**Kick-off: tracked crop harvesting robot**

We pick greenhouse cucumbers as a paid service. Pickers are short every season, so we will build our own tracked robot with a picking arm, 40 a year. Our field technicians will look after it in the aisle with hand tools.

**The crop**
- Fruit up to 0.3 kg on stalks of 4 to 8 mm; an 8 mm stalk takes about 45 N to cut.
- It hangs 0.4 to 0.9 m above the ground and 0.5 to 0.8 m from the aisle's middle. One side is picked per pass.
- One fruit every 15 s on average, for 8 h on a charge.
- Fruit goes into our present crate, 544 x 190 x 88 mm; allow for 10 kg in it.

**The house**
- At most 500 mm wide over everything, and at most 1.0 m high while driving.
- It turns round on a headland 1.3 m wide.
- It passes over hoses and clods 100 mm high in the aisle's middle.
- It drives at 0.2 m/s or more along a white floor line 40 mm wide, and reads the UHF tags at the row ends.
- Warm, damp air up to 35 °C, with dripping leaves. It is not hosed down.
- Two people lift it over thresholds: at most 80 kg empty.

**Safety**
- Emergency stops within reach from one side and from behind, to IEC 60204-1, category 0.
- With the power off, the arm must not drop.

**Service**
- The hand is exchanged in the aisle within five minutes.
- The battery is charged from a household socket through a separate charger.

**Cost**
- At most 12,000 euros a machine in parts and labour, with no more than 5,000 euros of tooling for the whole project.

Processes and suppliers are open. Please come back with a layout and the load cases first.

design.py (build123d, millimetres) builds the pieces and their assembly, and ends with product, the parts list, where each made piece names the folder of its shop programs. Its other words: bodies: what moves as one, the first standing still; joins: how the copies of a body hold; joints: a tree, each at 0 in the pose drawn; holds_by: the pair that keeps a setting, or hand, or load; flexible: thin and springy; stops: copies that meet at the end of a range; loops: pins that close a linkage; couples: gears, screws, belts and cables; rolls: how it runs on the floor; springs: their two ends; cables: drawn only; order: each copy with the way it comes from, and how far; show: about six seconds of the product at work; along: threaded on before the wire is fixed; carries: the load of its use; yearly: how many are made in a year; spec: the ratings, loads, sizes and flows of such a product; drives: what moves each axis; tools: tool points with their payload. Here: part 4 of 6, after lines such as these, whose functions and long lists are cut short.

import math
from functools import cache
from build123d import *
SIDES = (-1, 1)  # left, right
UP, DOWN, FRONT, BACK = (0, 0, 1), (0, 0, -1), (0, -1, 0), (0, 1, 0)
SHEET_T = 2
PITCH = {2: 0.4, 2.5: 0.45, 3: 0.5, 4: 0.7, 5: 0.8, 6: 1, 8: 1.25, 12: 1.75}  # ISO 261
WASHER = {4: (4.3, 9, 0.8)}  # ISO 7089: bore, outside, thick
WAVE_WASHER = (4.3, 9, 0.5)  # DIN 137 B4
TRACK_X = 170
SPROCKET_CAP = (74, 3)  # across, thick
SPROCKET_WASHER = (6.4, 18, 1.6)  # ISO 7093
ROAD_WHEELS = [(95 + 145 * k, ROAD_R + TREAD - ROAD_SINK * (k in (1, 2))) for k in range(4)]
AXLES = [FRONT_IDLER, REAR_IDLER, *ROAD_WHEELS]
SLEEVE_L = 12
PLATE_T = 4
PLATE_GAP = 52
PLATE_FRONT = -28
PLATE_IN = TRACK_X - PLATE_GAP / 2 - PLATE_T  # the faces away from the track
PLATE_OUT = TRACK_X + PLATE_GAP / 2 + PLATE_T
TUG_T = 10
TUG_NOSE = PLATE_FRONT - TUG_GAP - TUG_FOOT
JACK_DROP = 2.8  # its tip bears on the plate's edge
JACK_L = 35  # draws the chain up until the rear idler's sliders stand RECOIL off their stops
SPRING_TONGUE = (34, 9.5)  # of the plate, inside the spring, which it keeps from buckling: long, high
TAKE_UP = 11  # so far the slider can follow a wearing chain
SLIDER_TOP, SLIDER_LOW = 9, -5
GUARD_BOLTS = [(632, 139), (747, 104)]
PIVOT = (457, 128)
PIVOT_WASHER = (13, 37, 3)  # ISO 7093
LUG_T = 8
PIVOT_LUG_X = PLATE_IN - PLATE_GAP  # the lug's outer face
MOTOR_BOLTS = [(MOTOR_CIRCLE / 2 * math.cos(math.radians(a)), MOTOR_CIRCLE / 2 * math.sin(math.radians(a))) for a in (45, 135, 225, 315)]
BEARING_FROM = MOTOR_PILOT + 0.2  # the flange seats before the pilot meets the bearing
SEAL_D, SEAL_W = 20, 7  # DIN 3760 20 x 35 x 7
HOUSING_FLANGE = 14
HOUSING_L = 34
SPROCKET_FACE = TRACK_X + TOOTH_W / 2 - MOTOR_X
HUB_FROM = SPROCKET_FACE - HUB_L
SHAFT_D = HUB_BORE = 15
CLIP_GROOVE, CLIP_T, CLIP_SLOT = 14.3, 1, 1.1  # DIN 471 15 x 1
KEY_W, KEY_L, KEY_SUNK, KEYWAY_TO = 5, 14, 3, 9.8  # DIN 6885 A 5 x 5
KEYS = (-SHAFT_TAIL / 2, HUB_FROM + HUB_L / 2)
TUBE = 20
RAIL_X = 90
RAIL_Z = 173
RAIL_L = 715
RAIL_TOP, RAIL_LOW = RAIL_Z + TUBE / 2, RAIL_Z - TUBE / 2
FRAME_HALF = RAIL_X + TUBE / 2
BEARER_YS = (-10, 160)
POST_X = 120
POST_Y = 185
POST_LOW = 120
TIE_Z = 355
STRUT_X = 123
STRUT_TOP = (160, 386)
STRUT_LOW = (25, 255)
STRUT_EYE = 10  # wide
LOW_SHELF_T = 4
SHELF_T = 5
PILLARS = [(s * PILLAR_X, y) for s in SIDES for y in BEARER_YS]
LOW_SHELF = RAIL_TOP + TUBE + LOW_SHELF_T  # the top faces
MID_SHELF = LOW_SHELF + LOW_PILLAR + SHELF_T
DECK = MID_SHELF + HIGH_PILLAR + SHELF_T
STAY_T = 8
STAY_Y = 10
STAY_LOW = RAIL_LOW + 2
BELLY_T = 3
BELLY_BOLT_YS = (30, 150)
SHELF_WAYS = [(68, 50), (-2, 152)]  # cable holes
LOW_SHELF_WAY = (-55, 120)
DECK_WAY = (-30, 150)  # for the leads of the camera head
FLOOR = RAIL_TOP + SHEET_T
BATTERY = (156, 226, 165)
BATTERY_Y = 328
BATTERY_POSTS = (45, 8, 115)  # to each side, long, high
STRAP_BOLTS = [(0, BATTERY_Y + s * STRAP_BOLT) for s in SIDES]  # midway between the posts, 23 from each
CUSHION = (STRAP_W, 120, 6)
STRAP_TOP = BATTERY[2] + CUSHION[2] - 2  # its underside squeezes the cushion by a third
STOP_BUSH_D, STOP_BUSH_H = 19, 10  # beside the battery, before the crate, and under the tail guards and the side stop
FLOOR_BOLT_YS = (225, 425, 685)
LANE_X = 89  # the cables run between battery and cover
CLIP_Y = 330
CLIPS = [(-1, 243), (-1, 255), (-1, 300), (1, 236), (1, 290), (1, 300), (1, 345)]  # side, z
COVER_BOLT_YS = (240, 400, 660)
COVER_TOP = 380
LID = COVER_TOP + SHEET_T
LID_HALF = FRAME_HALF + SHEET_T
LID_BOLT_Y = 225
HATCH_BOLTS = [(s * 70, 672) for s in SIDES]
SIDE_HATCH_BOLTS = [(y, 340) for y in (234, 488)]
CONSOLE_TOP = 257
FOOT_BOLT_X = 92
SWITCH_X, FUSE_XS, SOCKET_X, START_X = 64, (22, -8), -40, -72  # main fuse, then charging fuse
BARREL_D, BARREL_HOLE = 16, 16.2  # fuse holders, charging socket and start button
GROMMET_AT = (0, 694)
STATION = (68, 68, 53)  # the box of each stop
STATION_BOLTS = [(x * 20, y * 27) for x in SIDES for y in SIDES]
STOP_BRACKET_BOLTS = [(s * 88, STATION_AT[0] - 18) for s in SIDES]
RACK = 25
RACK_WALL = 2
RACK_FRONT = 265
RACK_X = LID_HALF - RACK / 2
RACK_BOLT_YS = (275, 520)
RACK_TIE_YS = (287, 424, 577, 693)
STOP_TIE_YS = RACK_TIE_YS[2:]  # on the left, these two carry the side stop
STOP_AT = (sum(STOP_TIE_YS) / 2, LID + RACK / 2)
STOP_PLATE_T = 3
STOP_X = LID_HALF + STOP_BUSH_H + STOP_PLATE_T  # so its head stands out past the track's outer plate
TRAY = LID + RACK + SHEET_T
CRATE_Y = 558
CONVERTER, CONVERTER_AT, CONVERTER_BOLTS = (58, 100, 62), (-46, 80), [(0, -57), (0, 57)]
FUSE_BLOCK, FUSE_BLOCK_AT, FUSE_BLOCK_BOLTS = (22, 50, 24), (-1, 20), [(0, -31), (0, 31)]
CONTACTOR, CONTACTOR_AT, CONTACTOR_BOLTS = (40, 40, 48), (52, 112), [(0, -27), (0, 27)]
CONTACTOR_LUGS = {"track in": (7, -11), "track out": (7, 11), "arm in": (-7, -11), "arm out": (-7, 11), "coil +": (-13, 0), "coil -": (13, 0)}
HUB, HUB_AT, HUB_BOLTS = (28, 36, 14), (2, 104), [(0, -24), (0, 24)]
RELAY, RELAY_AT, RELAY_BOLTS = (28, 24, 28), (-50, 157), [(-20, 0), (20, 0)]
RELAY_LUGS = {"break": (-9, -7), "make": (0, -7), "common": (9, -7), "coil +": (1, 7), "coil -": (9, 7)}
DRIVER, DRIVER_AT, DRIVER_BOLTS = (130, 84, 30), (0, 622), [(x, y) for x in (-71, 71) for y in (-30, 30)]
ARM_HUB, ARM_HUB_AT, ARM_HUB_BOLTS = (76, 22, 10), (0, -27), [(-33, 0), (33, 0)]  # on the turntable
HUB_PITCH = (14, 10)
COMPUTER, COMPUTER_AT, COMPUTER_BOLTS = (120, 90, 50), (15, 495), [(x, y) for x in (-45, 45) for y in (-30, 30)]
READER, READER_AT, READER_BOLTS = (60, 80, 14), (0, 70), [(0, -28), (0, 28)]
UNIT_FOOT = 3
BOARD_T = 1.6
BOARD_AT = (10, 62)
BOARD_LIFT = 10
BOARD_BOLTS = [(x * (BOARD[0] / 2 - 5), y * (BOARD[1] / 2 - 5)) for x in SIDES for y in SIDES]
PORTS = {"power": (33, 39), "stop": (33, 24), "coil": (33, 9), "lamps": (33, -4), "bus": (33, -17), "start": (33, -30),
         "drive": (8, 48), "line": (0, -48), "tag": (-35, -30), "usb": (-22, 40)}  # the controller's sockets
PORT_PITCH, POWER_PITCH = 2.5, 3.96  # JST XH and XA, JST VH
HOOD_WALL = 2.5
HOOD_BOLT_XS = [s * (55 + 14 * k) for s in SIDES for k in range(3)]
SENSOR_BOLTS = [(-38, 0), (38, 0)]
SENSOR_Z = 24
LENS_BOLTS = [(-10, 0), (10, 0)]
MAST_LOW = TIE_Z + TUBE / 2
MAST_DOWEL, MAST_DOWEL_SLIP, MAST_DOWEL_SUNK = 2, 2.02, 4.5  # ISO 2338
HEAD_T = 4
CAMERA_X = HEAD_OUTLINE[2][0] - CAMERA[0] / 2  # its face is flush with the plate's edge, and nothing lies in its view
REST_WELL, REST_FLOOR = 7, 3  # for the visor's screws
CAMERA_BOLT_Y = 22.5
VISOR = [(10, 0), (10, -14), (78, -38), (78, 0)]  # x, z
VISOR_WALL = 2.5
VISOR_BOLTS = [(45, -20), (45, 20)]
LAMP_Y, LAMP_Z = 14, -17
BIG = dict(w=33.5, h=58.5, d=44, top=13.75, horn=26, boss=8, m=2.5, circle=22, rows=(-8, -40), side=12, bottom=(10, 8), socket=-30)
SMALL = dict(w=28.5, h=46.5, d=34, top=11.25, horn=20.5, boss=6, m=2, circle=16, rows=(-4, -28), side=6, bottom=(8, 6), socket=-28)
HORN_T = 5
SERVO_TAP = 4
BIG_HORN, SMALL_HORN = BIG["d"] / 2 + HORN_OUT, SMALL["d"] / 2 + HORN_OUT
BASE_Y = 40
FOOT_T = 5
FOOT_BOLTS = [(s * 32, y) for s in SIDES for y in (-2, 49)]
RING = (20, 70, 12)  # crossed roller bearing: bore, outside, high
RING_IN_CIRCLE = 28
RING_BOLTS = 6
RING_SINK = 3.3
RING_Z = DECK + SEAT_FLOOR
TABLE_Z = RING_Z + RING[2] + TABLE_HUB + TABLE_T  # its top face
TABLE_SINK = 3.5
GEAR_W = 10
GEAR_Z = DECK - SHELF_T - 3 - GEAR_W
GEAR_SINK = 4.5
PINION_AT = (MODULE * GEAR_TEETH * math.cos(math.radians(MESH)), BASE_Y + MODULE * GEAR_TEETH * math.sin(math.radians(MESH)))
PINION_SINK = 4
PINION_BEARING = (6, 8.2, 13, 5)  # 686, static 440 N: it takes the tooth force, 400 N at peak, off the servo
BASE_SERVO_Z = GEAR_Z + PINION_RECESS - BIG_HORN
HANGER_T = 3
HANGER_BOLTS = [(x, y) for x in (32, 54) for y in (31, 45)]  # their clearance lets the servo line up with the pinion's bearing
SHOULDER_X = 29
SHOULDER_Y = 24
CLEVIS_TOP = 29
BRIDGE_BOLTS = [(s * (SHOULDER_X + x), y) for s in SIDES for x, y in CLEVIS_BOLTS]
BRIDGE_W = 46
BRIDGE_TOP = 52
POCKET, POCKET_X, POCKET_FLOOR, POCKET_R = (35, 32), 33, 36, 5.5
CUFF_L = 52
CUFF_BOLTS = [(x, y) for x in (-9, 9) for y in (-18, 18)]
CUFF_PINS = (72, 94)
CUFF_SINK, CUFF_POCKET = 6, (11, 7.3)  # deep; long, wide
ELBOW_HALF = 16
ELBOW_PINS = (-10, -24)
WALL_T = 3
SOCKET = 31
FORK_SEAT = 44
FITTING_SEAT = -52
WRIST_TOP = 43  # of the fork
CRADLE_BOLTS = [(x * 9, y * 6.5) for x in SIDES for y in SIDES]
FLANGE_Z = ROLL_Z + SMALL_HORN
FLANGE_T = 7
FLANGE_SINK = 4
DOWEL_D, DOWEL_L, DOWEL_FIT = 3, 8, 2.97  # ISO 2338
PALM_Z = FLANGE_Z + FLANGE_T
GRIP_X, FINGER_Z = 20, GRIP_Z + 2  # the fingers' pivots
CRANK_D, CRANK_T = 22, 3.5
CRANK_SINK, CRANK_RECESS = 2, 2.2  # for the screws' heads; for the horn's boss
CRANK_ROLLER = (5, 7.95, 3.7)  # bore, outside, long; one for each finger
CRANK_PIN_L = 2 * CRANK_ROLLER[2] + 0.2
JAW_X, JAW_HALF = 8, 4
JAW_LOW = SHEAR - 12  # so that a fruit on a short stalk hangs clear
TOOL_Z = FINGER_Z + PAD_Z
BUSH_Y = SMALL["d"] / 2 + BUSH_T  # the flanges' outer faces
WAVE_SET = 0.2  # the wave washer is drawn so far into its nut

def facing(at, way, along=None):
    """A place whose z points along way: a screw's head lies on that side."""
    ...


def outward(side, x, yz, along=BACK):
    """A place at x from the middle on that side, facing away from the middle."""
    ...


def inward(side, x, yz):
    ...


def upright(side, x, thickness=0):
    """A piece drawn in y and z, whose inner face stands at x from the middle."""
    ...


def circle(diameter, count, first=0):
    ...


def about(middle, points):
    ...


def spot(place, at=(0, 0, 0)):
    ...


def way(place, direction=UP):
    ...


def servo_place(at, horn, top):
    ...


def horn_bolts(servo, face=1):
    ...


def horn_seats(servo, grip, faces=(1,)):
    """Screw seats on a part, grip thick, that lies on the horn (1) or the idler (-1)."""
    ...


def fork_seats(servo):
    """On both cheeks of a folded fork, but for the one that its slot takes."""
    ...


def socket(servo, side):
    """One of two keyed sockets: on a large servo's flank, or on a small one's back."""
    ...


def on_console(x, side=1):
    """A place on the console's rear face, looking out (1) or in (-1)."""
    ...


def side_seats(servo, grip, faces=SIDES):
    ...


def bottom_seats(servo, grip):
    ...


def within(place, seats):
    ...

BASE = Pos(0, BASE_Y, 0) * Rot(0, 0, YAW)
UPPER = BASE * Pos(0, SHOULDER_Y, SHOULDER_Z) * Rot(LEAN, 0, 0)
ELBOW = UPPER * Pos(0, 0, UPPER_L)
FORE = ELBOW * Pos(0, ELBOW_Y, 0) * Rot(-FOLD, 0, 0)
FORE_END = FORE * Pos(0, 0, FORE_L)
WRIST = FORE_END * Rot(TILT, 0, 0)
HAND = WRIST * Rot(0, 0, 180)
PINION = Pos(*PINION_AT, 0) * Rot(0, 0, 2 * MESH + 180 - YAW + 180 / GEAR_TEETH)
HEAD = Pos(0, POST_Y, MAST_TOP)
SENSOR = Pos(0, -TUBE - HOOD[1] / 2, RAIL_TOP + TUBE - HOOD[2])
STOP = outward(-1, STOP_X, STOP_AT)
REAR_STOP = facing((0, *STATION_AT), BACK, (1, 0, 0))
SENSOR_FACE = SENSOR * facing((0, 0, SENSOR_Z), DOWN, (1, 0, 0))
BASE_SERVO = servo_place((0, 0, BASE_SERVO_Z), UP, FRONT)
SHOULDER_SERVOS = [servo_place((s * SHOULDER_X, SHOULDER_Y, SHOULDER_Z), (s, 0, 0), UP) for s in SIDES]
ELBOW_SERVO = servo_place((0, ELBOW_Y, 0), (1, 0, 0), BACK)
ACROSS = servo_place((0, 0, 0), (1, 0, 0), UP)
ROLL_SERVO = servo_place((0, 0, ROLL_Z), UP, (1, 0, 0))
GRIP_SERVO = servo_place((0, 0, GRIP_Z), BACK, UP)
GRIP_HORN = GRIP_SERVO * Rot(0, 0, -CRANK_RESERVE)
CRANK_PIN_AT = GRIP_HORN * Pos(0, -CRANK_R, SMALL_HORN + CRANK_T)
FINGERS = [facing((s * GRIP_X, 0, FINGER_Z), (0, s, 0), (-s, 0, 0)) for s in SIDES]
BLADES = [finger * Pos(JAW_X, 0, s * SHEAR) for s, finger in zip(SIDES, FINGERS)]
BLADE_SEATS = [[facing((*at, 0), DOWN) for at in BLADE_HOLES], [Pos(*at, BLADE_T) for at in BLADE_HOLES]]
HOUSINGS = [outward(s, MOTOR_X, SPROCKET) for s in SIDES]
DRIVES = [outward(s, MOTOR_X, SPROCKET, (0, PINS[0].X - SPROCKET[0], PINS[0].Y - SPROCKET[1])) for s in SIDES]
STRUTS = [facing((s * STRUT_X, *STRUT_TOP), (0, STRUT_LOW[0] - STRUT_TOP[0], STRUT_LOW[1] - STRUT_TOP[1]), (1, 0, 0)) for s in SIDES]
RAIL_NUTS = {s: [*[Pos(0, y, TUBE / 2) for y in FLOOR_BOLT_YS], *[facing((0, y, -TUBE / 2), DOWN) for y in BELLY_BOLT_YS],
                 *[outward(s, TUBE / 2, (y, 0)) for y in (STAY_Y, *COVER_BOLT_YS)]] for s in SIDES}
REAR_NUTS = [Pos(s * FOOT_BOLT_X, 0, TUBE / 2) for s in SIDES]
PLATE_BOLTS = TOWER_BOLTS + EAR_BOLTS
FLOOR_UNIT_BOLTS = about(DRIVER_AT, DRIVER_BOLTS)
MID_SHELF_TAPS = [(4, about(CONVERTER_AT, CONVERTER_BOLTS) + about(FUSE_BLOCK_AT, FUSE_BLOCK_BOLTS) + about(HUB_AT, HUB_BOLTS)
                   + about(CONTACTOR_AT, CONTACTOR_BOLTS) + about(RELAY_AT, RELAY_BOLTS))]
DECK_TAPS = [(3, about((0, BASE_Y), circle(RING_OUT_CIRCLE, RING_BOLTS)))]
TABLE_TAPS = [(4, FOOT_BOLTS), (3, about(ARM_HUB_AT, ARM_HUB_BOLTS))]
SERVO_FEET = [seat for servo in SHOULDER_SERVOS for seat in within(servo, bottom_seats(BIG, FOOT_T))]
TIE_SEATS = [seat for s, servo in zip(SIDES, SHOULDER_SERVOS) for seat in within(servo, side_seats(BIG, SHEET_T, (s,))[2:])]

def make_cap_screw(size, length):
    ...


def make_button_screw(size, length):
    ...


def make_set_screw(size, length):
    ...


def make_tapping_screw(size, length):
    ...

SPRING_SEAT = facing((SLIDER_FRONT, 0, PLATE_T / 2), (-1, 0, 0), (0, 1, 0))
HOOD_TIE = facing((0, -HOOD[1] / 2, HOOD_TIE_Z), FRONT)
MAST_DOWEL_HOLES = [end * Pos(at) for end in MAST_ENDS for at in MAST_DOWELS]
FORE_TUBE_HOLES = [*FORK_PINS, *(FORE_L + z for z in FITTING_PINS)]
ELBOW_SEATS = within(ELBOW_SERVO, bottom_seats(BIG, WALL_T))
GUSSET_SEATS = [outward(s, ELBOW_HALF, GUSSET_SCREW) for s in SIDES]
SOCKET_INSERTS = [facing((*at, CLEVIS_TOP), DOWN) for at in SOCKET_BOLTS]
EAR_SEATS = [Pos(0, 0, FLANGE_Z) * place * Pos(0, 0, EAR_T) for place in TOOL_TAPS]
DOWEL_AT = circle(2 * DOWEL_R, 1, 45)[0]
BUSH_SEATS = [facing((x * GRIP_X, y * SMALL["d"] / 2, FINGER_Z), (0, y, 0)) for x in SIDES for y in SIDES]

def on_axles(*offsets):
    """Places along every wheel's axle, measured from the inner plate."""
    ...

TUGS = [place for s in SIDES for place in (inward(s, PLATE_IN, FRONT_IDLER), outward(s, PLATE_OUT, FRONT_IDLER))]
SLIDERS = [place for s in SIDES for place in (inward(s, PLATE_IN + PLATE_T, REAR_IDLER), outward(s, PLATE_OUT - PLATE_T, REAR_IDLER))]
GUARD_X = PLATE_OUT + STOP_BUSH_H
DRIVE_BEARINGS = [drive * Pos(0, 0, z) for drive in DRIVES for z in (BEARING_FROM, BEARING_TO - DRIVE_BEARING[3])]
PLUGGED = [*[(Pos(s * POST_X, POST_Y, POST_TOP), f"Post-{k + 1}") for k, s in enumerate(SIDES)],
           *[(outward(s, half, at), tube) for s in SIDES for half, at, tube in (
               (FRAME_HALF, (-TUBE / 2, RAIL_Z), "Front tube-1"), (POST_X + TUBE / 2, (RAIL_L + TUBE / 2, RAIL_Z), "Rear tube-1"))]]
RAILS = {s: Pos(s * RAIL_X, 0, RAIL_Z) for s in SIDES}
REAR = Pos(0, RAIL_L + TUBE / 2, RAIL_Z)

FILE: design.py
RIVETED = [*[(RAILS[s] * nut, tube) for s, tube in zip(SIDES, ("Left rail-1", "Right rail-1")) for nut in RAIL_NUTS[s]],
           *[(REAR * nut, "Rear tube-1") for nut in REAR_NUTS]]
BATTERY_STOPS = [Pos(s * RAIL_X, y, FLOOR) for s in SIDES for y in FLOOR_BOLT_YS[:2]]
CRATE_STOPS = [Pos(s * RACK_X, RACK_BOLT_YS[0], TRAY) for s in SIDES]
CUFF_SEATS = [UPPER * Pos(*at, BRIDGE_TOP + CUFF_L) for at in CUFF_BOLTS]
BOARD_TOP = LOW_SHELF + BOARD_LIFT + BOARD_T
SWITCH = on_console(SWITCH_X) * Pos(0, 0, -SHEET_T)
FUSES, INLET, START = [on_console(x) for x in FUSE_XS], on_console(SOCKET_X), on_console(START_X)
BOOT = facing((BATTERY_POSTS[0], BATTERY_Y + BATTERY[1] / 2, FLOOR + BATTERY_POSTS[2]), BACK, (1, 0, 0))
LARGE_CASES = [Pos(PINION_AT) * BASE_SERVO, *within(BASE, SHOULDER_SERVOS), ELBOW * ELBOW_SERVO]
SMALL_CASES = [FORE_END * ACROSS, WRIST * ROLL_SERVO, HAND * GRIP_SERVO]
SHOULDER_HORNS = [UPPER * servo_place((s * SHOULDER_X, 0, 0), (s, 0, 0), UP) for s in SIDES]
SPRING_STACKS = [HAND * facing((s * GRIP_X, -BUSH_Y, FINGER_Z), FRONT) for s in SIDES]
PINION_BEARING_AT = PINION * Pos(0, 0, GEAR_Z + GEAR_W - PINION_BEARING[3])
BLADE_SCREWS = [HAND * blade * seat for blade, seats in zip(BLADES, BLADE_SEATS) for seat in seats]

AT = {
    # Frame
    "Left rail": [RAILS[-1]],
    "Right rail": [RAILS[1]],
    "Front tube": [Pos(0, -TUBE / 2, RAIL_Z)],
    "Rear tube": [REAR],
    "Bearer": [Pos(0, y, RAIL_Z + TUBE) for y in BEARER_YS],
    "Tie": [Pos(0, POST_Y, RAIL_Z - TUBE)],
    "Top tie": [Pos(0, POST_Y, TIE_Z)],
    "Post": [Pos(s * POST_X, POST_Y, POST_LOW) for s in SIDES],
    "Hoop": [Pos()],
    "Pivot lug": [upright(s, PIVOT_LUG_X - LUG_T, LUG_T) for s in SIDES],
    "Pivot tube": [outward(1, 0, PIVOT)],
    "Strut lug": [upright(s, STRUT_X - STRUT_EYE / 2 - LUG_T, LUG_T) for s in SIDES],
    "Tube plug": [place for place, tube in PLUGGED],
    "Rivet nut": [place for place, tube in RIVETED],
    "Pivot shaft": [outward(1, 0, PIVOT)],
    "Pivot sleeve": [outward(s, x, PIVOT) for s in SIDES for x in (PIVOT_LUG_X, PLATE_IN + PLATE_T)],
    "Pivot washer": [outward(s, PLATE_OUT, PIVOT) for s in SIDES],
    "Pivot nut": [outward(s, PLATE_OUT + PIVOT_WASHER[2], PIVOT) for s in SIDES],
    "Strut tube": STRUTS,
    "Strut rod": STRUTS,
    "Strut spacer": [outward(s, STRUT_X + STRUT_EYE / 2, STRUT_LOW) for s in SIDES],
    "Strut top screw": [outward(s, STRUT_X + STRUT_EYE / 2, STRUT_TOP) for s in SIDES],
    "Strut low screw": [outward(s, PLATE_IN, STRUT_LOW) for s in SIDES],
    "Strut nut": [inward(s, STRUT_X - STRUT_EYE / 2, STRUT_LOW) for s in SIDES],
    # Track units
    "Inner plate": [upright(s, PLATE_IN, PLATE_T) for s in SIDES],
    "Outer plate": [upright(s, PLATE_OUT - PLATE_T, PLATE_T) for s in SIDES],
    "Motor plate": [upright(s, PLATE_IN - PLATE_T, PLATE_T) for s in SIDES],
    "Strut ear": [upright(s, PLATE_IN - PLATE_T, PLATE_T) for s in SIDES],
    "Plate nut": [outward(s, PLATE_IN + PLATE_T, at) for s in SIDES for at in PLATE_BOLTS],
    "Plate screw": [inward(s, PLATE_IN - PLATE_T, at) for s in SIDES for at in PLATE_BOLTS],
    "Chain": [upright(s, TRACK_X) for s in SIDES],
    "Track blocks": [upright(s, TRACK_X) for s in SIDES],
    "Idler": [outward(s, TRACK_X, at) for s in SIDES for at in AXLES[:2]],
    "Road wheel": [outward(s, TRACK_X, at) for s in SIDES for at in ROAD_WHEELS],
    "Axle": on_axles(0),
    "Axle sleeve": on_axles(PLATE_GAP / 2 - SLEEVE_L / 2, PLATE_GAP - SLEEVE_L),
    "Wheel bearing inner ring": on_axles(SLEEVE_L, PLATE_GAP / 2 + SLEEVE_L / 2),
    "Wheel bearing outer ring": on_axles(SLEEVE_L, PLATE_GAP / 2 + SLEEVE_L / 2),
    "Axle screw": [place for s in SIDES for at in ROAD_WHEELS for place in (inward(s, PLATE_IN, at), outward(s, PLATE_OUT, at))],
    "Idler slider": SLIDERS,
    "Slider screw": [slider * Pos(0, 0, SLIDER_TOP) for slider in SLIDERS],
    "Spring screw": [slider * SPRING_SEAT for slider in SLIDERS],
    "Idler spring": [slider * SPRING_SEAT for slider in SLIDERS],
    "Left guard": [Pos(-GUARD_X, 0, 0)],
    "Right guard": [Pos(GUARD_X, 0, 0)],
    "Guard spacer": [outward(s, PLATE_OUT, at) for s in SIDES for at in GUARD_BOLTS],
    "Guard screw": [outward(s, GUARD_X + SHEET_T, at) for s in SIDES for at in GUARD_BOLTS],
    "Tensioner": TUGS,
    "Idler screw": [tug * Pos(0, 0, TUG_T) for tug in TUGS],
    "Jack screw": [tug * facing((PLATE_FRONT - JACK_L, 0, -JACK_DROP), (-1, 0, 0), (0, 1, 0)) for tug in TUGS],

    "Jack nut": [tug * facing((TUG_NOSE, 0, -JACK_DROP), (-1, 0, 0), (0, 1, 0)) for tug in TUGS],
    "Drive housing": HOUSINGS,
    "Gearmotor case": HOUSINGS,
    "Gearmotor output": DRIVES,
    "Motor screw": [housing * Pos(*at, HOUSING_FLANGE + PLATE_T) for housing in HOUSINGS for at in MOTOR_BOLTS],
    "Drive bearing inner ring": DRIVE_BEARINGS,
    "Drive bearing outer ring": DRIVE_BEARINGS,
    "Drive shaft": DRIVES,
    "Circlip": [drive * Pos(0, 0, BEARING_FROM - CLIP_T) for drive in DRIVES],
    "Shaft seal": [drive * Pos(0, 0, HOUSING_L - SEAL_W) for drive in DRIVES],
    "Key": [drive * facing((SHAFT_D / 2 - KEY_SUNK, 0, z), (1, 0, 0), UP) for drive in DRIVES for z in KEYS],
    "Sprocket": [drive * Pos(0, 0, HUB_FROM) for drive in DRIVES],
    "Sprocket cap": [drive * Pos(0, 0, SPROCKET_FACE) for drive in DRIVES],
    "Sprocket washer": [drive * Pos(0, 0, SPROCKET_FACE + SPROCKET_CAP[1]) for drive in DRIVES],
    "Sprocket screw": [drive * Pos(0, 0, SPROCKET_FACE + SPROCKET_CAP[1] + SPROCKET_WASHER[2]) for drive in DRIVES],
    # Shelves and what stands on them
    "Belly plate": [Pos(0, 0, RAIL_LOW - BELLY_T)],
    "Belly screw": [facing((s * RAIL_X, y, RAIL_LOW - BELLY_T), DOWN) for s in SIDES for y in BELLY_BOLT_YS],
    "Tag reader": [Pos(*READER_AT, RAIL_LOW)],
    "Reader screw": [facing((*at, RAIL_LOW - BELLY_T), DOWN) for at in about(READER_AT, READER_BOLTS)],
    "Sensor hood": [SENSOR],
    "Hood screw": [facing((x, -TUBE - HOOD_WALL, RAIL_Z + TUBE), FRONT) for x in HOOD_BOLT_XS],
    "Hood tie screw": [SENSOR * HOOD_TIE],
    "Line sensor board": [SENSOR_FACE],
    "Line lens": [SENSOR_FACE * Pos(0, 0, BOARD_T)],
    "Lens screw": [SENSOR_FACE * facing((*at, 0), DOWN) for at in LENS_BOLTS],
    "Sensor screw": [SENSOR * facing((*at, SENSOR_Z - BOARD_T), DOWN) for at in SENSOR_BOLTS],
    "Low shelf": [Pos(0, 0, LOW_SHELF - LOW_SHELF_T)],
    "Low grommet": [Pos(*LOW_SHELF_WAY, LOW_SHELF)],
    "Low pillar": [Pos(*at, LOW_SHELF) for at in PILLARS],
    "Board standoff": [Pos(*at, LOW_SHELF) for at in about(BOARD_AT, BOARD_BOLTS)],
    "Controller board": [Pos(*BOARD_AT, LOW_SHELF + BOARD_LIFT)],
    "Board screw": [Pos(*at, BOARD_TOP) for at in about(BOARD_AT, BOARD_BOLTS)],
    "Middle shelf": [Pos(0, 0, MID_SHELF - SHELF_T)],
    "Shelf grommet": [*[Pos(*at, MID_SHELF) for at in SHELF_WAYS], Pos(*DECK_WAY, DECK)],
    "High pillar": [Pos(*at, MID_SHELF) for at in PILLARS],
    "Converter": [Pos(*CONVERTER_AT, MID_SHELF)],
    "Fuse block": [Pos(*FUSE_BLOCK_AT, MID_SHELF)],
    "Bus hub": [Pos(*HUB_AT, MID_SHELF)],
    "Contactor": [Pos(*CONTACTOR_AT, MID_SHELF)],
    "Brake relay": [Pos(*RELAY_AT, MID_SHELF)],
    "Unit screw": [Pos(*at, MID_SHELF + UNIT_FOOT) for at in MID_SHELF_TAPS[0][1]],
    "Corner stay": [Pos(s * (FRAME_HALF + STAY_T / 2), STAY_Y, STAY_LOW) for s in SIDES],
    "Stay foot screw": [outward(s, FRAME_HALF + STAY_T, (STAY_Y, RAIL_Z)) for s in SIDES],
    "Stay top screw": [Pos(s * (FRAME_HALF + STAY_T / 2), STAY_Y, DECK) for s in SIDES],
    "Deck": [Pos(0, 0, DECK - SHELF_T)],
    "Deck screw": [Pos(*at, DECK) for at in PILLARS],
    # Body
    "Floor": [Pos(0, 0, RAIL_TOP)],
    "Floor nut": [facing((*at, RAIL_TOP), DOWN) for at in FLOOR_UNIT_BOLTS + STRAP_BOLTS],
    "Floor screw": [Pos(s * RAIL_X, FLOOR_BOLT_YS[2], FLOOR) for s in SIDES],
    "Stop bush": BATTERY_STOPS + CRATE_STOPS,
    "Battery stop screw": [stop * Pos(0, 0, STOP_BUSH_H) for stop in BATTERY_STOPS],
    "Battery": [Pos(0, BATTERY_Y, FLOOR)],
    "Terminal boot": [BOOT],
    "Battery strap": [Pos(0, BATTERY_Y, FLOOR)],
    "Cushion": [Pos(0, BATTERY_Y, FLOOR + STRAP_TOP - CUSHION[2])],
    "Strap screw": [Pos(*at, FLOOR + SHEET_T) for at in STRAP_BOLTS],
    "Track driver": [Pos(*DRIVER_AT, FLOOR)],
    "Floor unit screw": [Pos(*at, FLOOR + UNIT_FOOT) for at in FLOOR_UNIT_BOLTS],
    "Left cover": [Pos(-FRAME_HALF, 0, 0)],
    "Right cover": [Pos(FRAME_HALF, 0, 0)],
    "Cover nut": [facing((s * RACK_X, y, COVER_TOP - SHEET_T), DOWN) for s in SIDES for y in (LID_BOLT_Y, *RACK_BOLT_YS)],
    "Cable clip": [inward(s, FRAME_HALF, (CLIP_Y, z)) for s, z in CLIPS],
    "Cover screw": [outward(s, LID_HALF, (y, RAIL_Z)) for s in SIDES for y in COVER_BOLT_YS],
    "Side hatch": [upright(s, LID_HALF, SHEET_T) for s in SIDES],
    "Side hatch nut": [inward(s, FRAME_HALF, at) for s in SIDES for at in SIDE_HATCH_BOLTS],
    "Side hatch screw": [outward(s, LID_HALF + SHEET_T, at) for s in SIDES for at in SIDE_HATCH_BOLTS],
    "Lid": [Pos()],
    "Lid screw": [Pos(s * RACK_X, LID_BOLT_Y, LID) for s in SIDES],
    "Hatch": [Pos()],
    "Hatch nut": [facing((*at, CONSOLE_TOP - SHEET_T), DOWN) for at in HATCH_BOLTS],
    "Hatch screw": [Pos(*at, CONSOLE_TOP + SHEET_T) for at in HATCH_BOLTS],
    "Console": [Pos()],
    "Console screw": [Pos(s * FOOT_BOLT_X, RAIL_L + TUBE / 2, FLOOR) for s in SIDES],
    "Grommet": [Pos(*GROMMET_AT, CONSOLE_TOP)],
    "Computer": [Pos(*COMPUTER_AT, COVER_TOP)],
    "Computer screw": [Pos(*at, LID) for at in about(COMPUTER_AT, COMPUTER_BOLTS)],
    "Main switch body": [SWITCH],
    "Main switch nut": [SWITCH],
    "Main switch key": [SWITCH],
    "Charge socket": [INLET],
    "Charge socket nut": [on_console(SOCKET_X, -1)],
    "Charge socket cap": [INLET],
    "Fuse holder": FUSES,
    "Fuse holder nut": [on_console(x, -1) for x in FUSE_XS],
    "Start button body": [START],
    "Start button": [START],
    "Start button nut": [on_console(START_X, -1)],
    "Left rack rail": [Pos(-RACK_X, RACK_FRONT, LID + RACK / 2)],
    "Right rack rail": [Pos(RACK_X, RACK_FRONT, LID + RACK / 2)],
    "Rack tie": [outward(1, 0, (y, LID + RACK / 2)) for y in RACK_TIE_YS],
    "Rack tie screw": [outward(s, LID_HALF, (y, LID + RACK / 2)) for s in SIDES for y in RACK_TIE_YS if s > 0 or y not in STOP_TIE_YS],
    "Stop plate spacer": [outward(-1, LID_HALF, (y, STOP_AT[1])) for y in STOP_TIE_YS],
    "Stop plate": [STOP * Pos(0, 0, -STOP_PLATE_T)],
    "Stop plate screw": [outward(-1, STOP_X, (y, STOP_AT[1])) for y in STOP_TIE_YS],
    "Side stop box": [STOP],
    "Side stop head": [STOP * Pos(0, 0, STATION[2])],
    "Side stop screw": [STOP * facing((*at, -STOP_PLATE_T), DOWN) for at in STATION_BOLTS],
    "Rack spacer": [Pos(s * RACK_X, y, LID + RACK_WALL) for s in SIDES for y in RACK_BOLT_YS],
    "Tray": [Pos(0, 0, TRAY)],
    "Rack screw": [Pos(s * RACK_X, RACK_BOLT_YS[1], TRAY) for s in SIDES],
    "Crate stop screw": [stop * Pos(0, 0, STOP_BUSH_H) for stop in CRATE_STOPS],
    "Crate": [Pos(0, CRATE_Y, TRAY)],
    "Stop bracket": [Pos()],
    "Stop bracket nut": [facing((*at, TRAY - 2 * SHEET_T), DOWN) for at in STOP_BRACKET_BOLTS],
    "Stop bracket screw": [Pos(*at, TRAY) for at in STOP_BRACKET_BOLTS],
    "Rear stop box": [REAR_STOP],
    "Rear stop head": [REAR_STOP * Pos(0, 0, STATION[2])],
    "Rear stop screw": [REAR_STOP * facing((*at, -SHEET_T), DOWN) for at in STATION_BOLTS],
    # Camera head
    "Mast": [Pos(0, POST_Y, MAST_LOW)],
    "Mast dowel": [Pos(0, POST_Y, MAST_LOW) * hole * Pos(0, 0, -MAST_DOWEL_SUNK) for hole in MAST_DOWEL_HOLES],
    "Mast foot screw": [facing((0, POST_Y, MAST_LOW - TUBE), DOWN)],
    "Head plate": [HEAD],
    "Mast top screw": [HEAD * Pos(0, 0, HEAD_T)],
    "Depth camera": [HEAD * Pos(CAMERA_X, 0, HEAD_T)],
    "Camera screw": [HEAD * facing((CAMERA_X, s * CAMERA_BOLT_Y, 0), DOWN) for s in SIDES],
    "Camera rest": [HEAD * Pos(0, 0, HEAD_T)],
    "Lamp visor": [HEAD],
    "Visor screw": [HEAD * Pos(*at, HEAD_T + REST_FLOOR) for at in VISOR_BOLTS],
    "Lamp": [HEAD * outward(1, VISOR[-1][0], (s * LAMP_Y, LAMP_Z)) for s in SIDES],
    "Lamp nut": [HEAD * inward(1, VISOR[-1][0] - VISOR_WALL + SHEET_T, (s * LAMP_Y, LAMP_Z)) for s in SIDES],
    # Base joint
    "Bearing seat": [Pos(0, BASE_Y, DECK)],
    "Base bearing outer ring": [Pos(0, BASE_Y, RING_Z)],
    "Base bearing inner ring": [BASE * Pos(0, 0, RING_Z)],
    "Base bearing screw": [Pos(*at, RING_Z + RING[2] - RING_SINK) for at in DECK_TAPS[0][1]],
    "Spindle gear": [BASE * Pos(0, 0, GEAR_Z)],
    "Spindle screw": [BASE * facing((*at, GEAR_Z + GEAR_SINK), DOWN) for at in circle(RING_IN_CIRCLE, RING_BOLTS)],
    "Pinion": [PINION * Pos(0, 0, GEAR_Z)],
    "Pinion screw": [PINION * Pos(*at, GEAR_Z + GEAR_W - PINION_SINK) for at in horn_bolts(BIG)],
    "Pinion bearing inner ring": [PINION_BEARING_AT],
    "Pinion bearing outer ring": [PINION_BEARING_AT],
    "Pinion pin": [Pos(*PINION_AT, DECK - SHELF_T)],
    "Servo hanger": [Pos(PINION_AT)],
    "Hanger nut": [facing((*at, DECK - SHELF_T - HANGER_T), DOWN) for at in about(PINION_AT, HANGER_BOLTS)],
    "Hanger screw": [Pos(*at, DECK) for at in about(PINION_AT, HANGER_BOLTS)],
    "Base servo screw": within(Pos(PINION_AT) * BASE_SERVO, side_seats(BIG, HANGER_T, (-1,))),
    "Turntable": [BASE * Pos(0, 0, TABLE_Z)],
    "Turntable screw": [BASE * Pos(*at, TABLE_Z - TABLE_SINK) for at in circle(RING_IN_CIRCLE, RING_BOLTS)],
    "Servo foot": [BASE * Pos(0, 0, TABLE_Z)],
    "Foot screw": [BASE * Pos(*at, TABLE_Z + FOOT_T) for at in FOOT_BOLTS],
    "Cable sleeve": [BASE * Pos(0, 0, TABLE_Z + FOOT_T)],
    "Shoulder servo screw": within(BASE, SERVO_FEET),
    "Tie plate": [BASE * facing((0, SHOULDER_Y + BIG["w"] / 2 + SHEET_T, TABLE_Z + FOOT_T), FRONT, (1, 0, 0))],
    "Tie plate screw": within(BASE, TIE_SEATS),
    "Arm hub": [BASE * Pos(*ARM_HUB_AT, TABLE_Z)],
    "Arm hub screw": [BASE * Pos(*at, TABLE_Z + ARM_HUB[2]) for at in TABLE_TAPS[1][1]],
    # Servos: base, left and right shoulder, elbow; wrist, roll, grip
    "Large servo case": LARGE_CASES,
    "Large servo horn": [PINION * Pos(0, 0, BASE_SERVO_Z)],
    "Large servo horn and idler": [*SHOULDER_HORNS, FORE * ACROSS],
    "Small servo case": SMALL_CASES[::2],
    "Small servo horn and idler": [WRIST * ACROSS],
    "Small servo horn": [HAND * GRIP_HORN],
    "Hand servo case": SMALL_CASES[1:2],
    "Hand servo horn": SMALL_CASES[1:2],
    # Upper arm
    "Clevis": [UPPER * Rot(0, 0, turn) * Pos(SHOULDER_X, 0, 0) for turn in (180, 0)],
    "Clevis nut": [UPPER * facing((*at, CLEVIS_TOP - SHEET_T), DOWN) for at in BRIDGE_BOLTS],
    "Clevis screw": [seat for horn in SHOULDER_HORNS for seat in within(horn, fork_seats(BIG))],
    "Bridge": [UPPER],
    "Bridge screw": [UPPER * Pos(*at, POCKET_FLOOR) for at in BRIDGE_BOLTS],
    "Cuff": [UPPER * Rot(0, 0, turn) for turn in (0, 180)],
    "Cuff washer": CUFF_SEATS,
    "Cuff screw": [seat * Pos(0, 0, WASHER[4][2]) for seat in CUFF_SEATS],
    "Upper tube": [UPPER],
    "Cuff core": [UPPER],
    "Cuff pin screw": [UPPER * facing((0, CUFF_SINK - BRIDGE_W / 2, z), FRONT) for z in CUFF_PINS],
    "Cuff nut": [UPPER * facing((0, BRIDGE_W / 2 - CUFF_SINK, z), BACK, UP) for z in CUFF_PINS],
    "Elbow bracket": [ELBOW],
    "Elbow servo screw": within(ELBOW, ELBOW_SEATS),
    "Gusset screw": within(ELBOW, GUSSET_SEATS),
    "Elbow pin screw": [ELBOW * outward(1, ELBOW_HALF, (0, z)) for z in ELBOW_PINS],
    "Upper arm nut": [ELBOW * outward(-1, ELBOW_HALF, (0, z)) for z in ELBOW_PINS],
    "Tube cap": [ELBOW],
    # Forearm and wrist
    "Elbow fork": [FORE],
    "Fork screw": within(FORE * ACROSS, fork_seats(BIG)),
    "Forearm socket": [FORE],
    "Socket insert": within(FORE, SOCKET_INSERTS),
    "Socket screw": [FORE * place * Pos(0, 0, SHEET_T) for place in SOCKET_INSERTS],
    "Forearm tube": [FORE],
    "Forearm core": [FORE * Pos(0, 0, FORK_SEAT), FORE_END * Pos(0, 0, FITTING_SEAT) * Rot(0, 180, 0)],
    "Forearm screw": [FORE * facing((0, -SOCKET / 2, z), FRONT) for z in FORE_TUBE_HOLES],
    "Forearm nut": [FORE * facing((0, SOCKET / 2, z), BACK) for z in FORE_TUBE_HOLES],
    "Wrist fitting": [FORE_END],
    "Wrist servo screw": within(SMALL_CASES[0], side_seats(SMALL, WALL_T)),
    "Wrist bracket": [WRIST],
    "Wrist fork": [WRIST],
    "Wrist horn screw": within(WRIST * ACROSS, fork_seats(SMALL)),
    "Wrist bracket nut": [WRIST * Pos(*at, WRIST_TOP + SHEET_T) for at in CRADLE_BOLTS],
    "Wrist bracket screw": [WRIST * facing((*at, WRIST_TOP - SHEET_T), DOWN) for at in CRADLE_BOLTS],
    "Roll servo screw": within(SMALL_CASES[1], side_seats(SMALL, SHEET_T)),
    # Hand
    "Tool flange": [HAND * Pos(0, 0, FLANGE_Z)],
    "Flange screw": within(SMALL_CASES[1], horn_seats(SMALL, FLANGE_T - FLANGE_SINK)[::2]),
    "Tool dowel": [HAND * Pos(*DOWEL_AT, PALM_Z - DOWEL_L / 2)],
    "Palm": [HAND],
    "Palm screw": within(HAND, EAR_SEATS),
    "Grip servo screw": within(SMALL_CASES[2], side_seats(SMALL, WALL_T)),
    "Crank": [HAND * GRIP_HORN * Pos(0, 0, SMALL_HORN)],
    "Crank screw": within(HAND * GRIP_HORN, horn_seats(SMALL, CRANK_T - CRANK_SINK)[::2]),
    "Crank roller": [HAND * CRANK_PIN_AT * Pos(0, 0, k * CRANK_ROLLER[2]) for k in range(2)],
    "Roller screw": [HAND * CRANK_PIN_AT * Pos(0, 0, CRANK_PIN_L)],
    "Driven finger": [HAND * FINGERS[0]],
    "Follower finger": [HAND * FINGERS[1]],
    "Finger bush": within(HAND, BUSH_SEATS),
    "Finger shaft": [HAND * facing((s * GRIP_X, JAW_LOW, FINGER_Z), BACK) for s in SIDES],
    "Shaft washer": SPRING_STACKS,
    "Wave washer": [stack * Pos(0, 0, WASHER[4][2]) for stack in SPRING_STACKS],
    "Shaft nut": [stack * Pos(0, 0, WASHER[4][2] + WAVE_WASHER[2] - WAVE_SET) for stack in SPRING_STACKS],
    "Pad": [HAND * facing((s * (GRIP_X - JAW_X - JAW_HALF), JAW_LOW, TOOL_Z), BACK, (0, 0, -s)) for s in SIDES],
    "Blade": within(HAND, BLADES),
    "Blade screw": BLADE_SCREWS,
}

# standard, thread, length
SCREWS = {
    "Strut top screw": ("ISO4762", 8, 20), "Strut low screw": ("ISO4762", 8, 35), "Plate screw": ("ISO7380", 6, 12), "Axle screw": ("ISO7380", 6, 16),
    "Idler screw": ("ISO4762", 6, 25), "Jack screw": ("ISO4026", 5, JACK_L), "Motor screw": ("ISO7380", 6, 30), "Sprocket screw": ("ISO4762", 6, 12),
    "Belly screw": ("ISO7380", 4, 12), "Reader screw": ("ISO7380", 4, 8), "Hood screw": ("ISO7380", 4, 8), "Sensor screw": ("TAPPING", 2.9, 9.5),
    "Board screw": ("ISO4762", 3, 6), "Unit screw": ("ISO7380", 4, 8), "Stay foot screw": ("ISO7380", 4, 20), "Stay top screw": ("ISO4762", 4, 12),
    "Deck screw": ("ISO4762", 5, 12), "Floor screw": ("ISO7380", 4, 12), "Battery stop screw": ("ISO7380", 4, 25), "Strap screw": ("ISO7380", 4, 8),
    "Floor unit screw": ("ISO7380", 4, 8), "Cover screw": ("ISO7380", 4, 12), "Lid screw": ("ISO7380", 5, 8), "Console screw": ("ISO7380", 4, 12),
    "Computer screw": ("ISO7380", 4, 8), "Rack screw": ("ISO7380", 5, 35), "Crate stop screw": ("ISO7380", 5, 45), "Mast foot screw": ("ISO4762", 8, 35),
    "Mast top screw": ("ISO7380", 6, 16), "Camera screw": ("ISO7380", 3, 8), "Visor screw": ("TAPPING", 2.9, 16), "Base bearing screw": ("ISO4762", 3, 20),
    "Spindle screw": ("ISO4762", 3, 25), "Pinion screw": ("ISO4762", 2.5, 8), "Hanger screw": ("ISO4762", 4, 10), "Base servo screw": ("ISO4762", 2.5, 6),
    "Turntable screw": ("ISO4762", 3, 14), "Foot screw": ("ISO4762", 4, 12), "Shoulder servo screw": ("ISO4762", 2.5, 8), "Clevis screw": ("ISO4762", 2.5, 6),
    "Bridge screw": ("ISO4762", 3, 12), "Cuff screw": ("ISO4762", 4, 60), "Cuff pin screw": ("ISO4762", 4, 40), "Elbow servo screw": ("ISO4762", 2.5, 6),
    "Elbow pin screw": ("ISO4762", 4, 40), "Fork screw": ("ISO4762", 2.5, 6), "Forearm screw": ("ISO4762", 3, 35), "Wrist servo screw": ("ISO4762", 2.5, 6),
    "Wrist horn screw": ("ISO4762", 2, 6), "Roll servo screw": ("ISO4762", 2.5, 5), "Flange screw": ("ISO4762", 2, 6), "Palm screw": ("ISO7380", 3, 10),
    "Grip servo screw": ("ISO4762", 2.5, 6), "Crank screw": ("ISO4762", 2, 5), "Roller screw": ("ISO7380", 3, 5), "Blade screw": ("ISO7380", 3, 6),
    "Slider screw": ("ISO7380", 6, 20), "Spring screw": ("ISO4762", 6, 8), "Guard screw": ("ISO7380", 5, 16), "Lens screw": ("ISO4762", 2, 5),
    "Side hatch screw": ("ISO7380", 4, 8), "Hatch screw": ("ISO7380", 4, 8), "Rack tie screw": ("ISO7380", 5, 12), "Stop bracket screw": ("ISO7380", 4, 8),
    "Rear stop screw": ("ISO7380", 4, 8), "Tie plate screw": ("ISO4762", 2.5, 5), "Arm hub screw": ("ISO4762", 3, 16), "Socket screw": ("ISO7380", 3, 8),
    "Wrist bracket screw": ("ISO7380", 3, 6), "Gusset screw": ("ISO7380", 3, 5), "Hood tie screw": ("TAPPING", 2.9, 9.5),
    "Stop plate screw": ("ISO7380", 5, 25), "Side stop screw": ("ISO7380", 4, 10),
}


def screw(name):
    standard, size, length = SCREWS[name]
    return {"ISO4762": make_cap_screw, "ISO7380": make_button_screw, "ISO4026": make_set_screw, "TAPPING": make_tapping_screw}[standard](size, length)


# ======== The product
AL_6061, AL_5052, STEEL, NYLON = "aluminium 6061-T6", "aluminium 5052-H32", "mild steel S235", "PA12"
BLACK_AL = "#2e2d33 anodised aluminium"
TRACK_UNIT = "roller chain 08B-1, 134 pitches, with 67 vulcanised rubber blocks 48 wide"
GEARMOTOR = "brushless planetary gear motor 24 V 100 W, 60:1, 42 rpm, 15 N m, hollow output 15, with encoder and power-off brake"
LARGE_SERVO = "bus servo actuator 12 V 4.4 A, 10.6 N m at stall, 272:1, 30 rpm, 12-bit absolute encoder, RS-485, 5 A sockets, with power-off brake"
SMALL_SERVO = "bus servo actuator 12 V 2.3 A, 4.1 N m at stall, 353:1, 46 rpm, 12-bit absolute encoder, RS-485"
HAND_SERVO = "bus servo actuator 12 V 1.4 A, 1.9 N m at stall, 245:1, 70 rpm, 12-bit absolute encoder, RS-485"
SLEWING_RING = "bolted crossed roller bearing 20 x 70 x 12, static 8.35 kN"
STRUT_UNIT = "rigid-locking gas strut 10/22 with eyes, stroke 30, locked"
LAMP_UNIT = "LED spot lamp 24 V 1 W with a 16 mm panel thread and nut"
SWITCH_UNIT = "battery main switch 32 V 50 A, 22 mm panel bush"
INLET_UNIT = "sealed panel socket 16 mm, 2 female touch-proof contacts, 10 A, IP67, with screw cap"
FUSE_UNIT = "sealed panel fuse holder 16 mm for 6.3 x 32, 32 V 30 A, with fuse"
START_UNIT = "sealed metal push button 16 mm, momentary, 1 NO, 36 V 2 A"
STATION_UNIT = "emergency stop station 68 x 68, 40 mm head, twist release, 2 NC, IP65, with M12 socket"
LOOPED_UNIT = "emergency stop station 68 x 68, 40 mm head, twist release, 2 NC, IP65, with two M12 sockets, wired for a second station in series"


def made(folder, material, finish):
    return {"folder": folder, "material": material, "finish": finish}


def unit(name, finish, material, grams, **more):
    return {"bought": name, "finish": finish, "material": material, "grams": grams, **more}


def thread(male, size, pitch, start, end):
    return {"male": male, "d": size, "pitch": pitch, "from": [0, 0, start], "to": [0, 0, end]}


def female(size, depth, places):
    return [{"male": False, "d": size, "pitch": PITCH[size], "from": place.position, "to": spot(place, (0, 0, -depth))} for place in places]


def standoff_threads(size, length, stud):
    return [thread(True, size, PITCH[size], -1.5 * PITCH[size], -stud), thread(False, size, PITCH[size], length, length - stud)]


def case_threads(servo):
    return female(2.5, SERVO_TAP, side_seats(servo, 0) + bottom_seats(servo, 0))


def horn_threads(servo, faces):
    return female(servo["m"], HORN_T, horn_seats(servo, 0, faces))


def every(*pieces):
    return [f"{piece}-{k + 1}" for piece in pieces for k in range(len(AT[piece]))]


def half(piece, k):
    """The copies on the left (0) or on the right (1)."""
    count = len(AT[piece]) // 2
    return every(piece)[k * count:(k + 1) * count]


def place_of(copy):
    piece, _, number = copy.rpartition("-")
    return AT[piece][int(number) - 1]


def put(copies, direction=UP, travel=30):
    return {"put": [copies] if isinstance(copies, str) else copies, "from": direction, "travel": travel}


def fit(copies, travel=None, sign=1):
    """Steps for copies that come in along their own axis, those of one direction together. A screw comes from its own length away."""
    ways = {}
    for copy in copies:
        ways.setdefault(tuple(round(sign * v, 6) for v in way(place_of(copy))), []).append(copy)
    return [put(names, direction, travel or SCREWS[names[0].rpartition("-")[0]][2] + 2) for direction, names in ways.items()]


def screws(*pieces):
    return [step for piece in pieces for step in fit(every(piece))]


def group(name, steps, direction=UP, travel=30):
    return [{"group": name, "steps": steps}, put("@" + name, direction, travel)]


def hinge(name, on, moves, place, axis, limits=None, drawn=0):
    joint = {"name": name, "type": "hinge", "on": on, "moves": moves, "at": place.position, "axis": way(place, axis)}
    return {**joint, "range": [limit - drawn for limit in limits]} if limits else joint


BARREL_NUT = thread(False, BARREL_D, 1, SHEET_T, SHEET_T + 3)
HANDS = ("left", "right")
COVERS = ("Left cover-1", "Right cover-1")
GUARDS = ("Left guard-1", "Right guard-1")
FINGER_NAMES = ("Driven finger", "Follower finger")
WHEEL_NAMES = ["front idler", "rear idler", *(f"road wheel {k + 1}" for k in range(len(ROAD_WHEELS)))]
# each free wheel: side, body, copy, its two outer rings
WHEELS = [(k, f"{hand} {name}", (half("Idler", k) + half("Road wheel", k))[n], half("Wheel bearing outer ring", k)[n::len(AXLES)])
          for k, hand in enumerate(HANDS) for n, name in enumerate(WHEEL_NAMES)]
CARRIERS = {f"{hand} rear idler": f"{hand} idler yoke" for hand in HANDS}


def track_steps(k):
    out, into, count = (SIDES[k], 0, 0), (-SIDES[k], 0, 0), len(AXLES)

    def own(piece):
        return half(piece, k)

    def bearings(kind, which):
        return own(f"{kind} bearing inner ring")[which] + own(f"{kind} bearing outer ring")[which]

    def slider(n, side):
        """The spring goes in tied down to its fitted length, and is cut free once the slider stands before it."""
        name = f"{HANDS[k]} slider {n + 1}"
        return [{"put": [own("Idler spring")[n]], "path": [(0, SPRING_TONGUE[0] + 1, 0), Vector(side) * 15]},
                {"group": name, "steps": [put(own("Idler slider")[n]), *fit([own("Spring screw")[n]])]},
                {"put": ["@" + name], "path": [(0, TAKE_UP - 2, 0), Vector(side) * 15]}]

    return [
        put(own("Drive housing")), put(bearings("Drive", slice(1, 2)), into), put(bearings("Drive", slice(1)), into), put(own("Drive shaft"), out, 65),
        put(own("Circlip"), into, 32), put(own("Shaft seal"), out), *fit(own("Key"), 10), put(own("Gearmotor case") + own("Gearmotor output"), into, 35),
        put(own("Motor plate"), out, 45), *fit(own("Motor screw")), put(own("Sprocket"), out, 20), put(own("Sprocket cap"), out, 5),
        put(own("Sprocket washer"), out, 5), *fit(own("Sprocket screw")),
        *group(f"{HANDS[k]} inner plate", [put(own("Inner plate")), *fit(own("Plate nut"), 8), *slider(0, into)], DOWN, 60), put(own("Strut ear"), into, 10),
        *fit(own("Plate screw")),
        put(own("Axle"), out, 10), put(own("Tensioner")[0], into, 15), *fit(own("Axle screw")[::2] + own("Idler screw")[:1] + own("Slider screw")[:1], 27),
        put(bearings("Wheel", slice(count)), out, 45), put(own("Axle sleeve")[:count], out, 35), put(own("Idler") + own("Road wheel"), out, 45),
        put(bearings("Wheel", slice(count, None)), out, 25), put(own("Axle sleeve")[count:], out, 15), put(own("Pivot sleeve")[1], out, 10),
        {"put": own("Chain") + own("Track blocks"), "in_place": "wound"},
        *group(f"{HANDS[k]} outer plate", [put(own("Outer plate")), *slider(1, out)], out, 15), put(own("Tensioner")[1], out, 15),
        *fit(own("Axle screw")[1::2] + own("Idler screw")[1:] + own("Slider screw")[1:], 27), *fit(own("Jack nut"), 6), *fit(own("Jack screw")),
        put(own("Guard spacer"), out, 10), put(GUARDS[k], out, 20), *fit(own("Guard screw"))]


def clips(k):
    return [copy for copy, (side, z) in zip(every("Cable clip"), CLIPS) if side == SIDES[k]]


def cover_steps(k):
    return [put(COVERS[k]), *fit(half("Cover nut", k), 5), *fit(half("Side hatch nut", k), 5), *fit(clips(k), 10),
            put(half("Side hatch", k), (SIDES[k], 0, 0), 5), *fit(half("Side hatch screw", k))]


def finger_steps(k):
    return group(FINGER_NAMES[k].lower(), [put(every(FINGER_NAMES[k])), *fit(half("Finger shaft", k), 60), put(half("Pad", k), way(HAND, (-SIDES[k], 0, 0)), 10)],
                 way(HAND, BACK), 60)


def blade_steps(k):
    return [put(half("Blade", k), way(HAND, BACK), 5), *fit(half("Blade screw", k))]


def shoulder_steps(k):
    return [put([f"Large servo case-{k + 2}", f"Large servo horn and idler-{k + 1}"]),
            *group(f"{HANDS[k]} clevis", [put(f"Clevis-{k + 1}"), *fit(half("Clevis nut", k), 5)], way(UPPER), 45), *fit(half("Clevis screw", k))]

# Supply: battery 25.6 V, 30 A fuse and main switch on the console, fuse block; 4 mm2 wire. The charging socket has a 10 A fuse of its own.
#   Every rail has a red lead and a black return.
#   Track rail 25.6 V, fused 25 A, through the contactor's first pole: the track driver (2 x 10 A).
#     Each gearmotor has one cable to the driver: phases, Hall sensors, encoder and brake.
#   Arm rail 12 V 25 A, from the converter (fused 15 A, through the contactor's second pole) through the brake relay to the bus hub, and on a trunk
#     (2.5 mm2, XT30, fused 20 A; an RS-485 pair) through the base joint to the arm hub. The trunk's loose silicone cores take the joint's twist.
#     Each servo holds its driver and encoder, and a large one its brake, which that driver lifts. It has a lead of its own, with a keyed plug at both ends and
#     a fuse in its hub: base, two shoulder and elbow servos 4.4 A at stall on 0.75 mm2, fused 5 A; wrist, roll and grip 2.3 A at most on 0.34 mm2, fused 3 A.
#     The leads go through the links with their plugs on, before the cores and the cap are put in.
#   Logic rail 25.6 V on 0.75 mm2, fused 5 A: controller board (5 V for line sensor and tag reader; switches the lamps) and computer (USB 5 V for the camera).
#   Stop: both contacts of both buttons lie in the circuit of three coils: the contactor's, the brake relay's, and that of a relay on the board, which holds itself.
#     A stop takes the power off all nine motors (IEC 60204-1, category 0), and the brake relay shorts the arm rail, so that no motor feeds it.
#     The brakes of tracks, base, shoulder and elbow fall in, as they do at the main switch, a blown fuse or a broken lead. Wrist and hand go limp on their
#     gearing, and about 20 N pulls the jaws off what they hold. Only the start button arms the robot again, and only if both poles have opened.
def cable(diameter, colour, *points, sweep=40):
    """Points on the frame, or (body, point). It runs straight between them, and rounds each corner with the radius sweep or as widely as its legs allow."""
    stations = [p if isinstance(p, tuple) and isinstance(p[0], str) else ("frame", p) for p in points]
    bodies, spots = [body for body, at in stations], [Vector(at) for body, at in stations]
    legs = [b - a for a, b in zip(spots, spots[1:])]
    ways = [leg.normalized() for leg in legs]
    turns = [0, *(math.tan(math.radians(a.get_angle(b) / 2)) for a, b in zip(ways, ways[1:])), 0]
    through = [[bodies[0], spots[0], ways[0]]]
    for k in range(1, len(legs)):
        radius = min(sweep, *(legs[n].length / (turns[n] + turns[n + 1] + 1e-6) for n in (k - 1, k)))
        inside = (ways[k] - ways[k - 1]) * radius * (math.hypot(1, turns[k]) - 1) / ((ways[k] - ways[k - 1]).length + 1e-6)
        arc = [(k - 1, ways[k - 1] * -radius * turns[k], ways[k - 1]), (k, inside, (ways[k - 1] + ways[k]).normalized()),
               (k + 1, ways[k] * radius * turns[k], ways[k])]
        for n, shift, heading in arc:
            if bodies[n] == bodies[k] and min((spots[k] + shift - other).length for other in (through[-1][1], spots[-1])) > diameter:
                through.append([bodies[k], spots[k] + shift, heading])
    return {"d": diameter, "finish": f"{colour} plastic", "through": [*through, [bodies[-1], spots[-1], ways[-1]]]}


def on(body, place, *points):
    return [(body, spot(place, at)) for at in points]


def plug(body, case, servo, side, out=16):
    """From one of a servo's two sockets straight out; with out = 0, a right-angle plug."""
    return on(body, case * socket(servo, side), *[(0, 0, z) for z in ((-3.5, out) if out else (2.5,))])


def lug(at, size, x, y):
    """A ring terminal on top of a unit on the middle shelf."""
    return at[0] + x, at[1] + y, MID_SHELF + size[2] + 5.5


def fuse(x, y):
    return lug(FUSE_BLOCK_AT, FUSE_BLOCK, x, y)


def contactor(name):
    return lug(CONTACTOR_AT, CONTACTOR, *CONTACTOR_LUGS[name])


def relay(name):
    return lug(RELAY_AT, RELAY, *RELAY_LUGS[name])


def port(name, pin=0, pitch=PORT_PITCH, rise=22):
    """A socket on the controller, or one pin of it, counted from its middle."""
    return [(BOARD_AT[0] + PORTS[name][0], BOARD_AT[1] + PORTS[name][1] + pin * pitch, BOARD_TOP + z) for z in (0, rise)]


def hub(x, y, rise=24):
    return [(HUB_AT[0] + x * HUB_PITCH[0] / 2, HUB_AT[1] + y * HUB_PITCH[1], MID_SHELF + HUB[2] + z) for z in (-4, rise)]


def on_table(*points):
    return on("turntable", BASE * Pos(0, 0, TABLE_Z), *points)


def arm_hub(column, row):
    """A right-angle plug in one of its sockets, counted from the middle."""
    return on_table((ARM_HUB_AT[0] + column * HUB_PITCH[0], ARM_HUB_AT[1] + row * HUB_PITCH[1] / 2, ARM_HUB[2] + 2.5))


def lane(side, z):
    """Beside the battery, from the shelves to the rear."""
    return [(side * 72, 172, z), (side * LANE_X, 205, z), (side * LANE_X, CLIP_Y, z), (side * LANE_X, 455, z)]


def tab(place, x, depth, out=20):
    """From a terminal behind the console straight forward."""
    return [spot(place, (x, 0, -depth - more)) for more in (0, out)]


def driver(x):
    return [(x, DRIVER_AT[1] - 32, FLOOR + DRIVER[2] + z) for z in (3, 50)]


def station_lead(station, x=0):
    """From below into a socket of a stop's box."""
    return [spot(station, (x, STATION[1] / 2 + more, STATION[2] / 4)) for more in (42, 10)]


def through_shelf(k, dx, dy, rise=22):
    return [(SHELF_WAYS[k][0] + dx, SHELF_WAYS[k][1] + dy, z) for z in (BOARD_TOP + rise, MID_SHELF + 24)]


def service_loop(x, y, side):
    """A turn on top of the battery: the lid lifts 150 before the computer's plugs are drawn."""
    return [(x + side * dx, y + dy, BATTERY[2] + FLOOR + 10 + 2.5 * k) for k, (dx, dy) in enumerate(((0, 24), (48, 24), (48, -24), (0, -24)))]


def trunk(diameter, colour, start, x, y, column):
    return cable(diameter, colour, *start, (x, BASE_Y + y, start[-1][2]), (x, BASE_Y + y, GEAR_Z - 8), *on_table((x, y, -20), (x, y, 16)),
                 *arm_hub(column, 1), sweep=12)
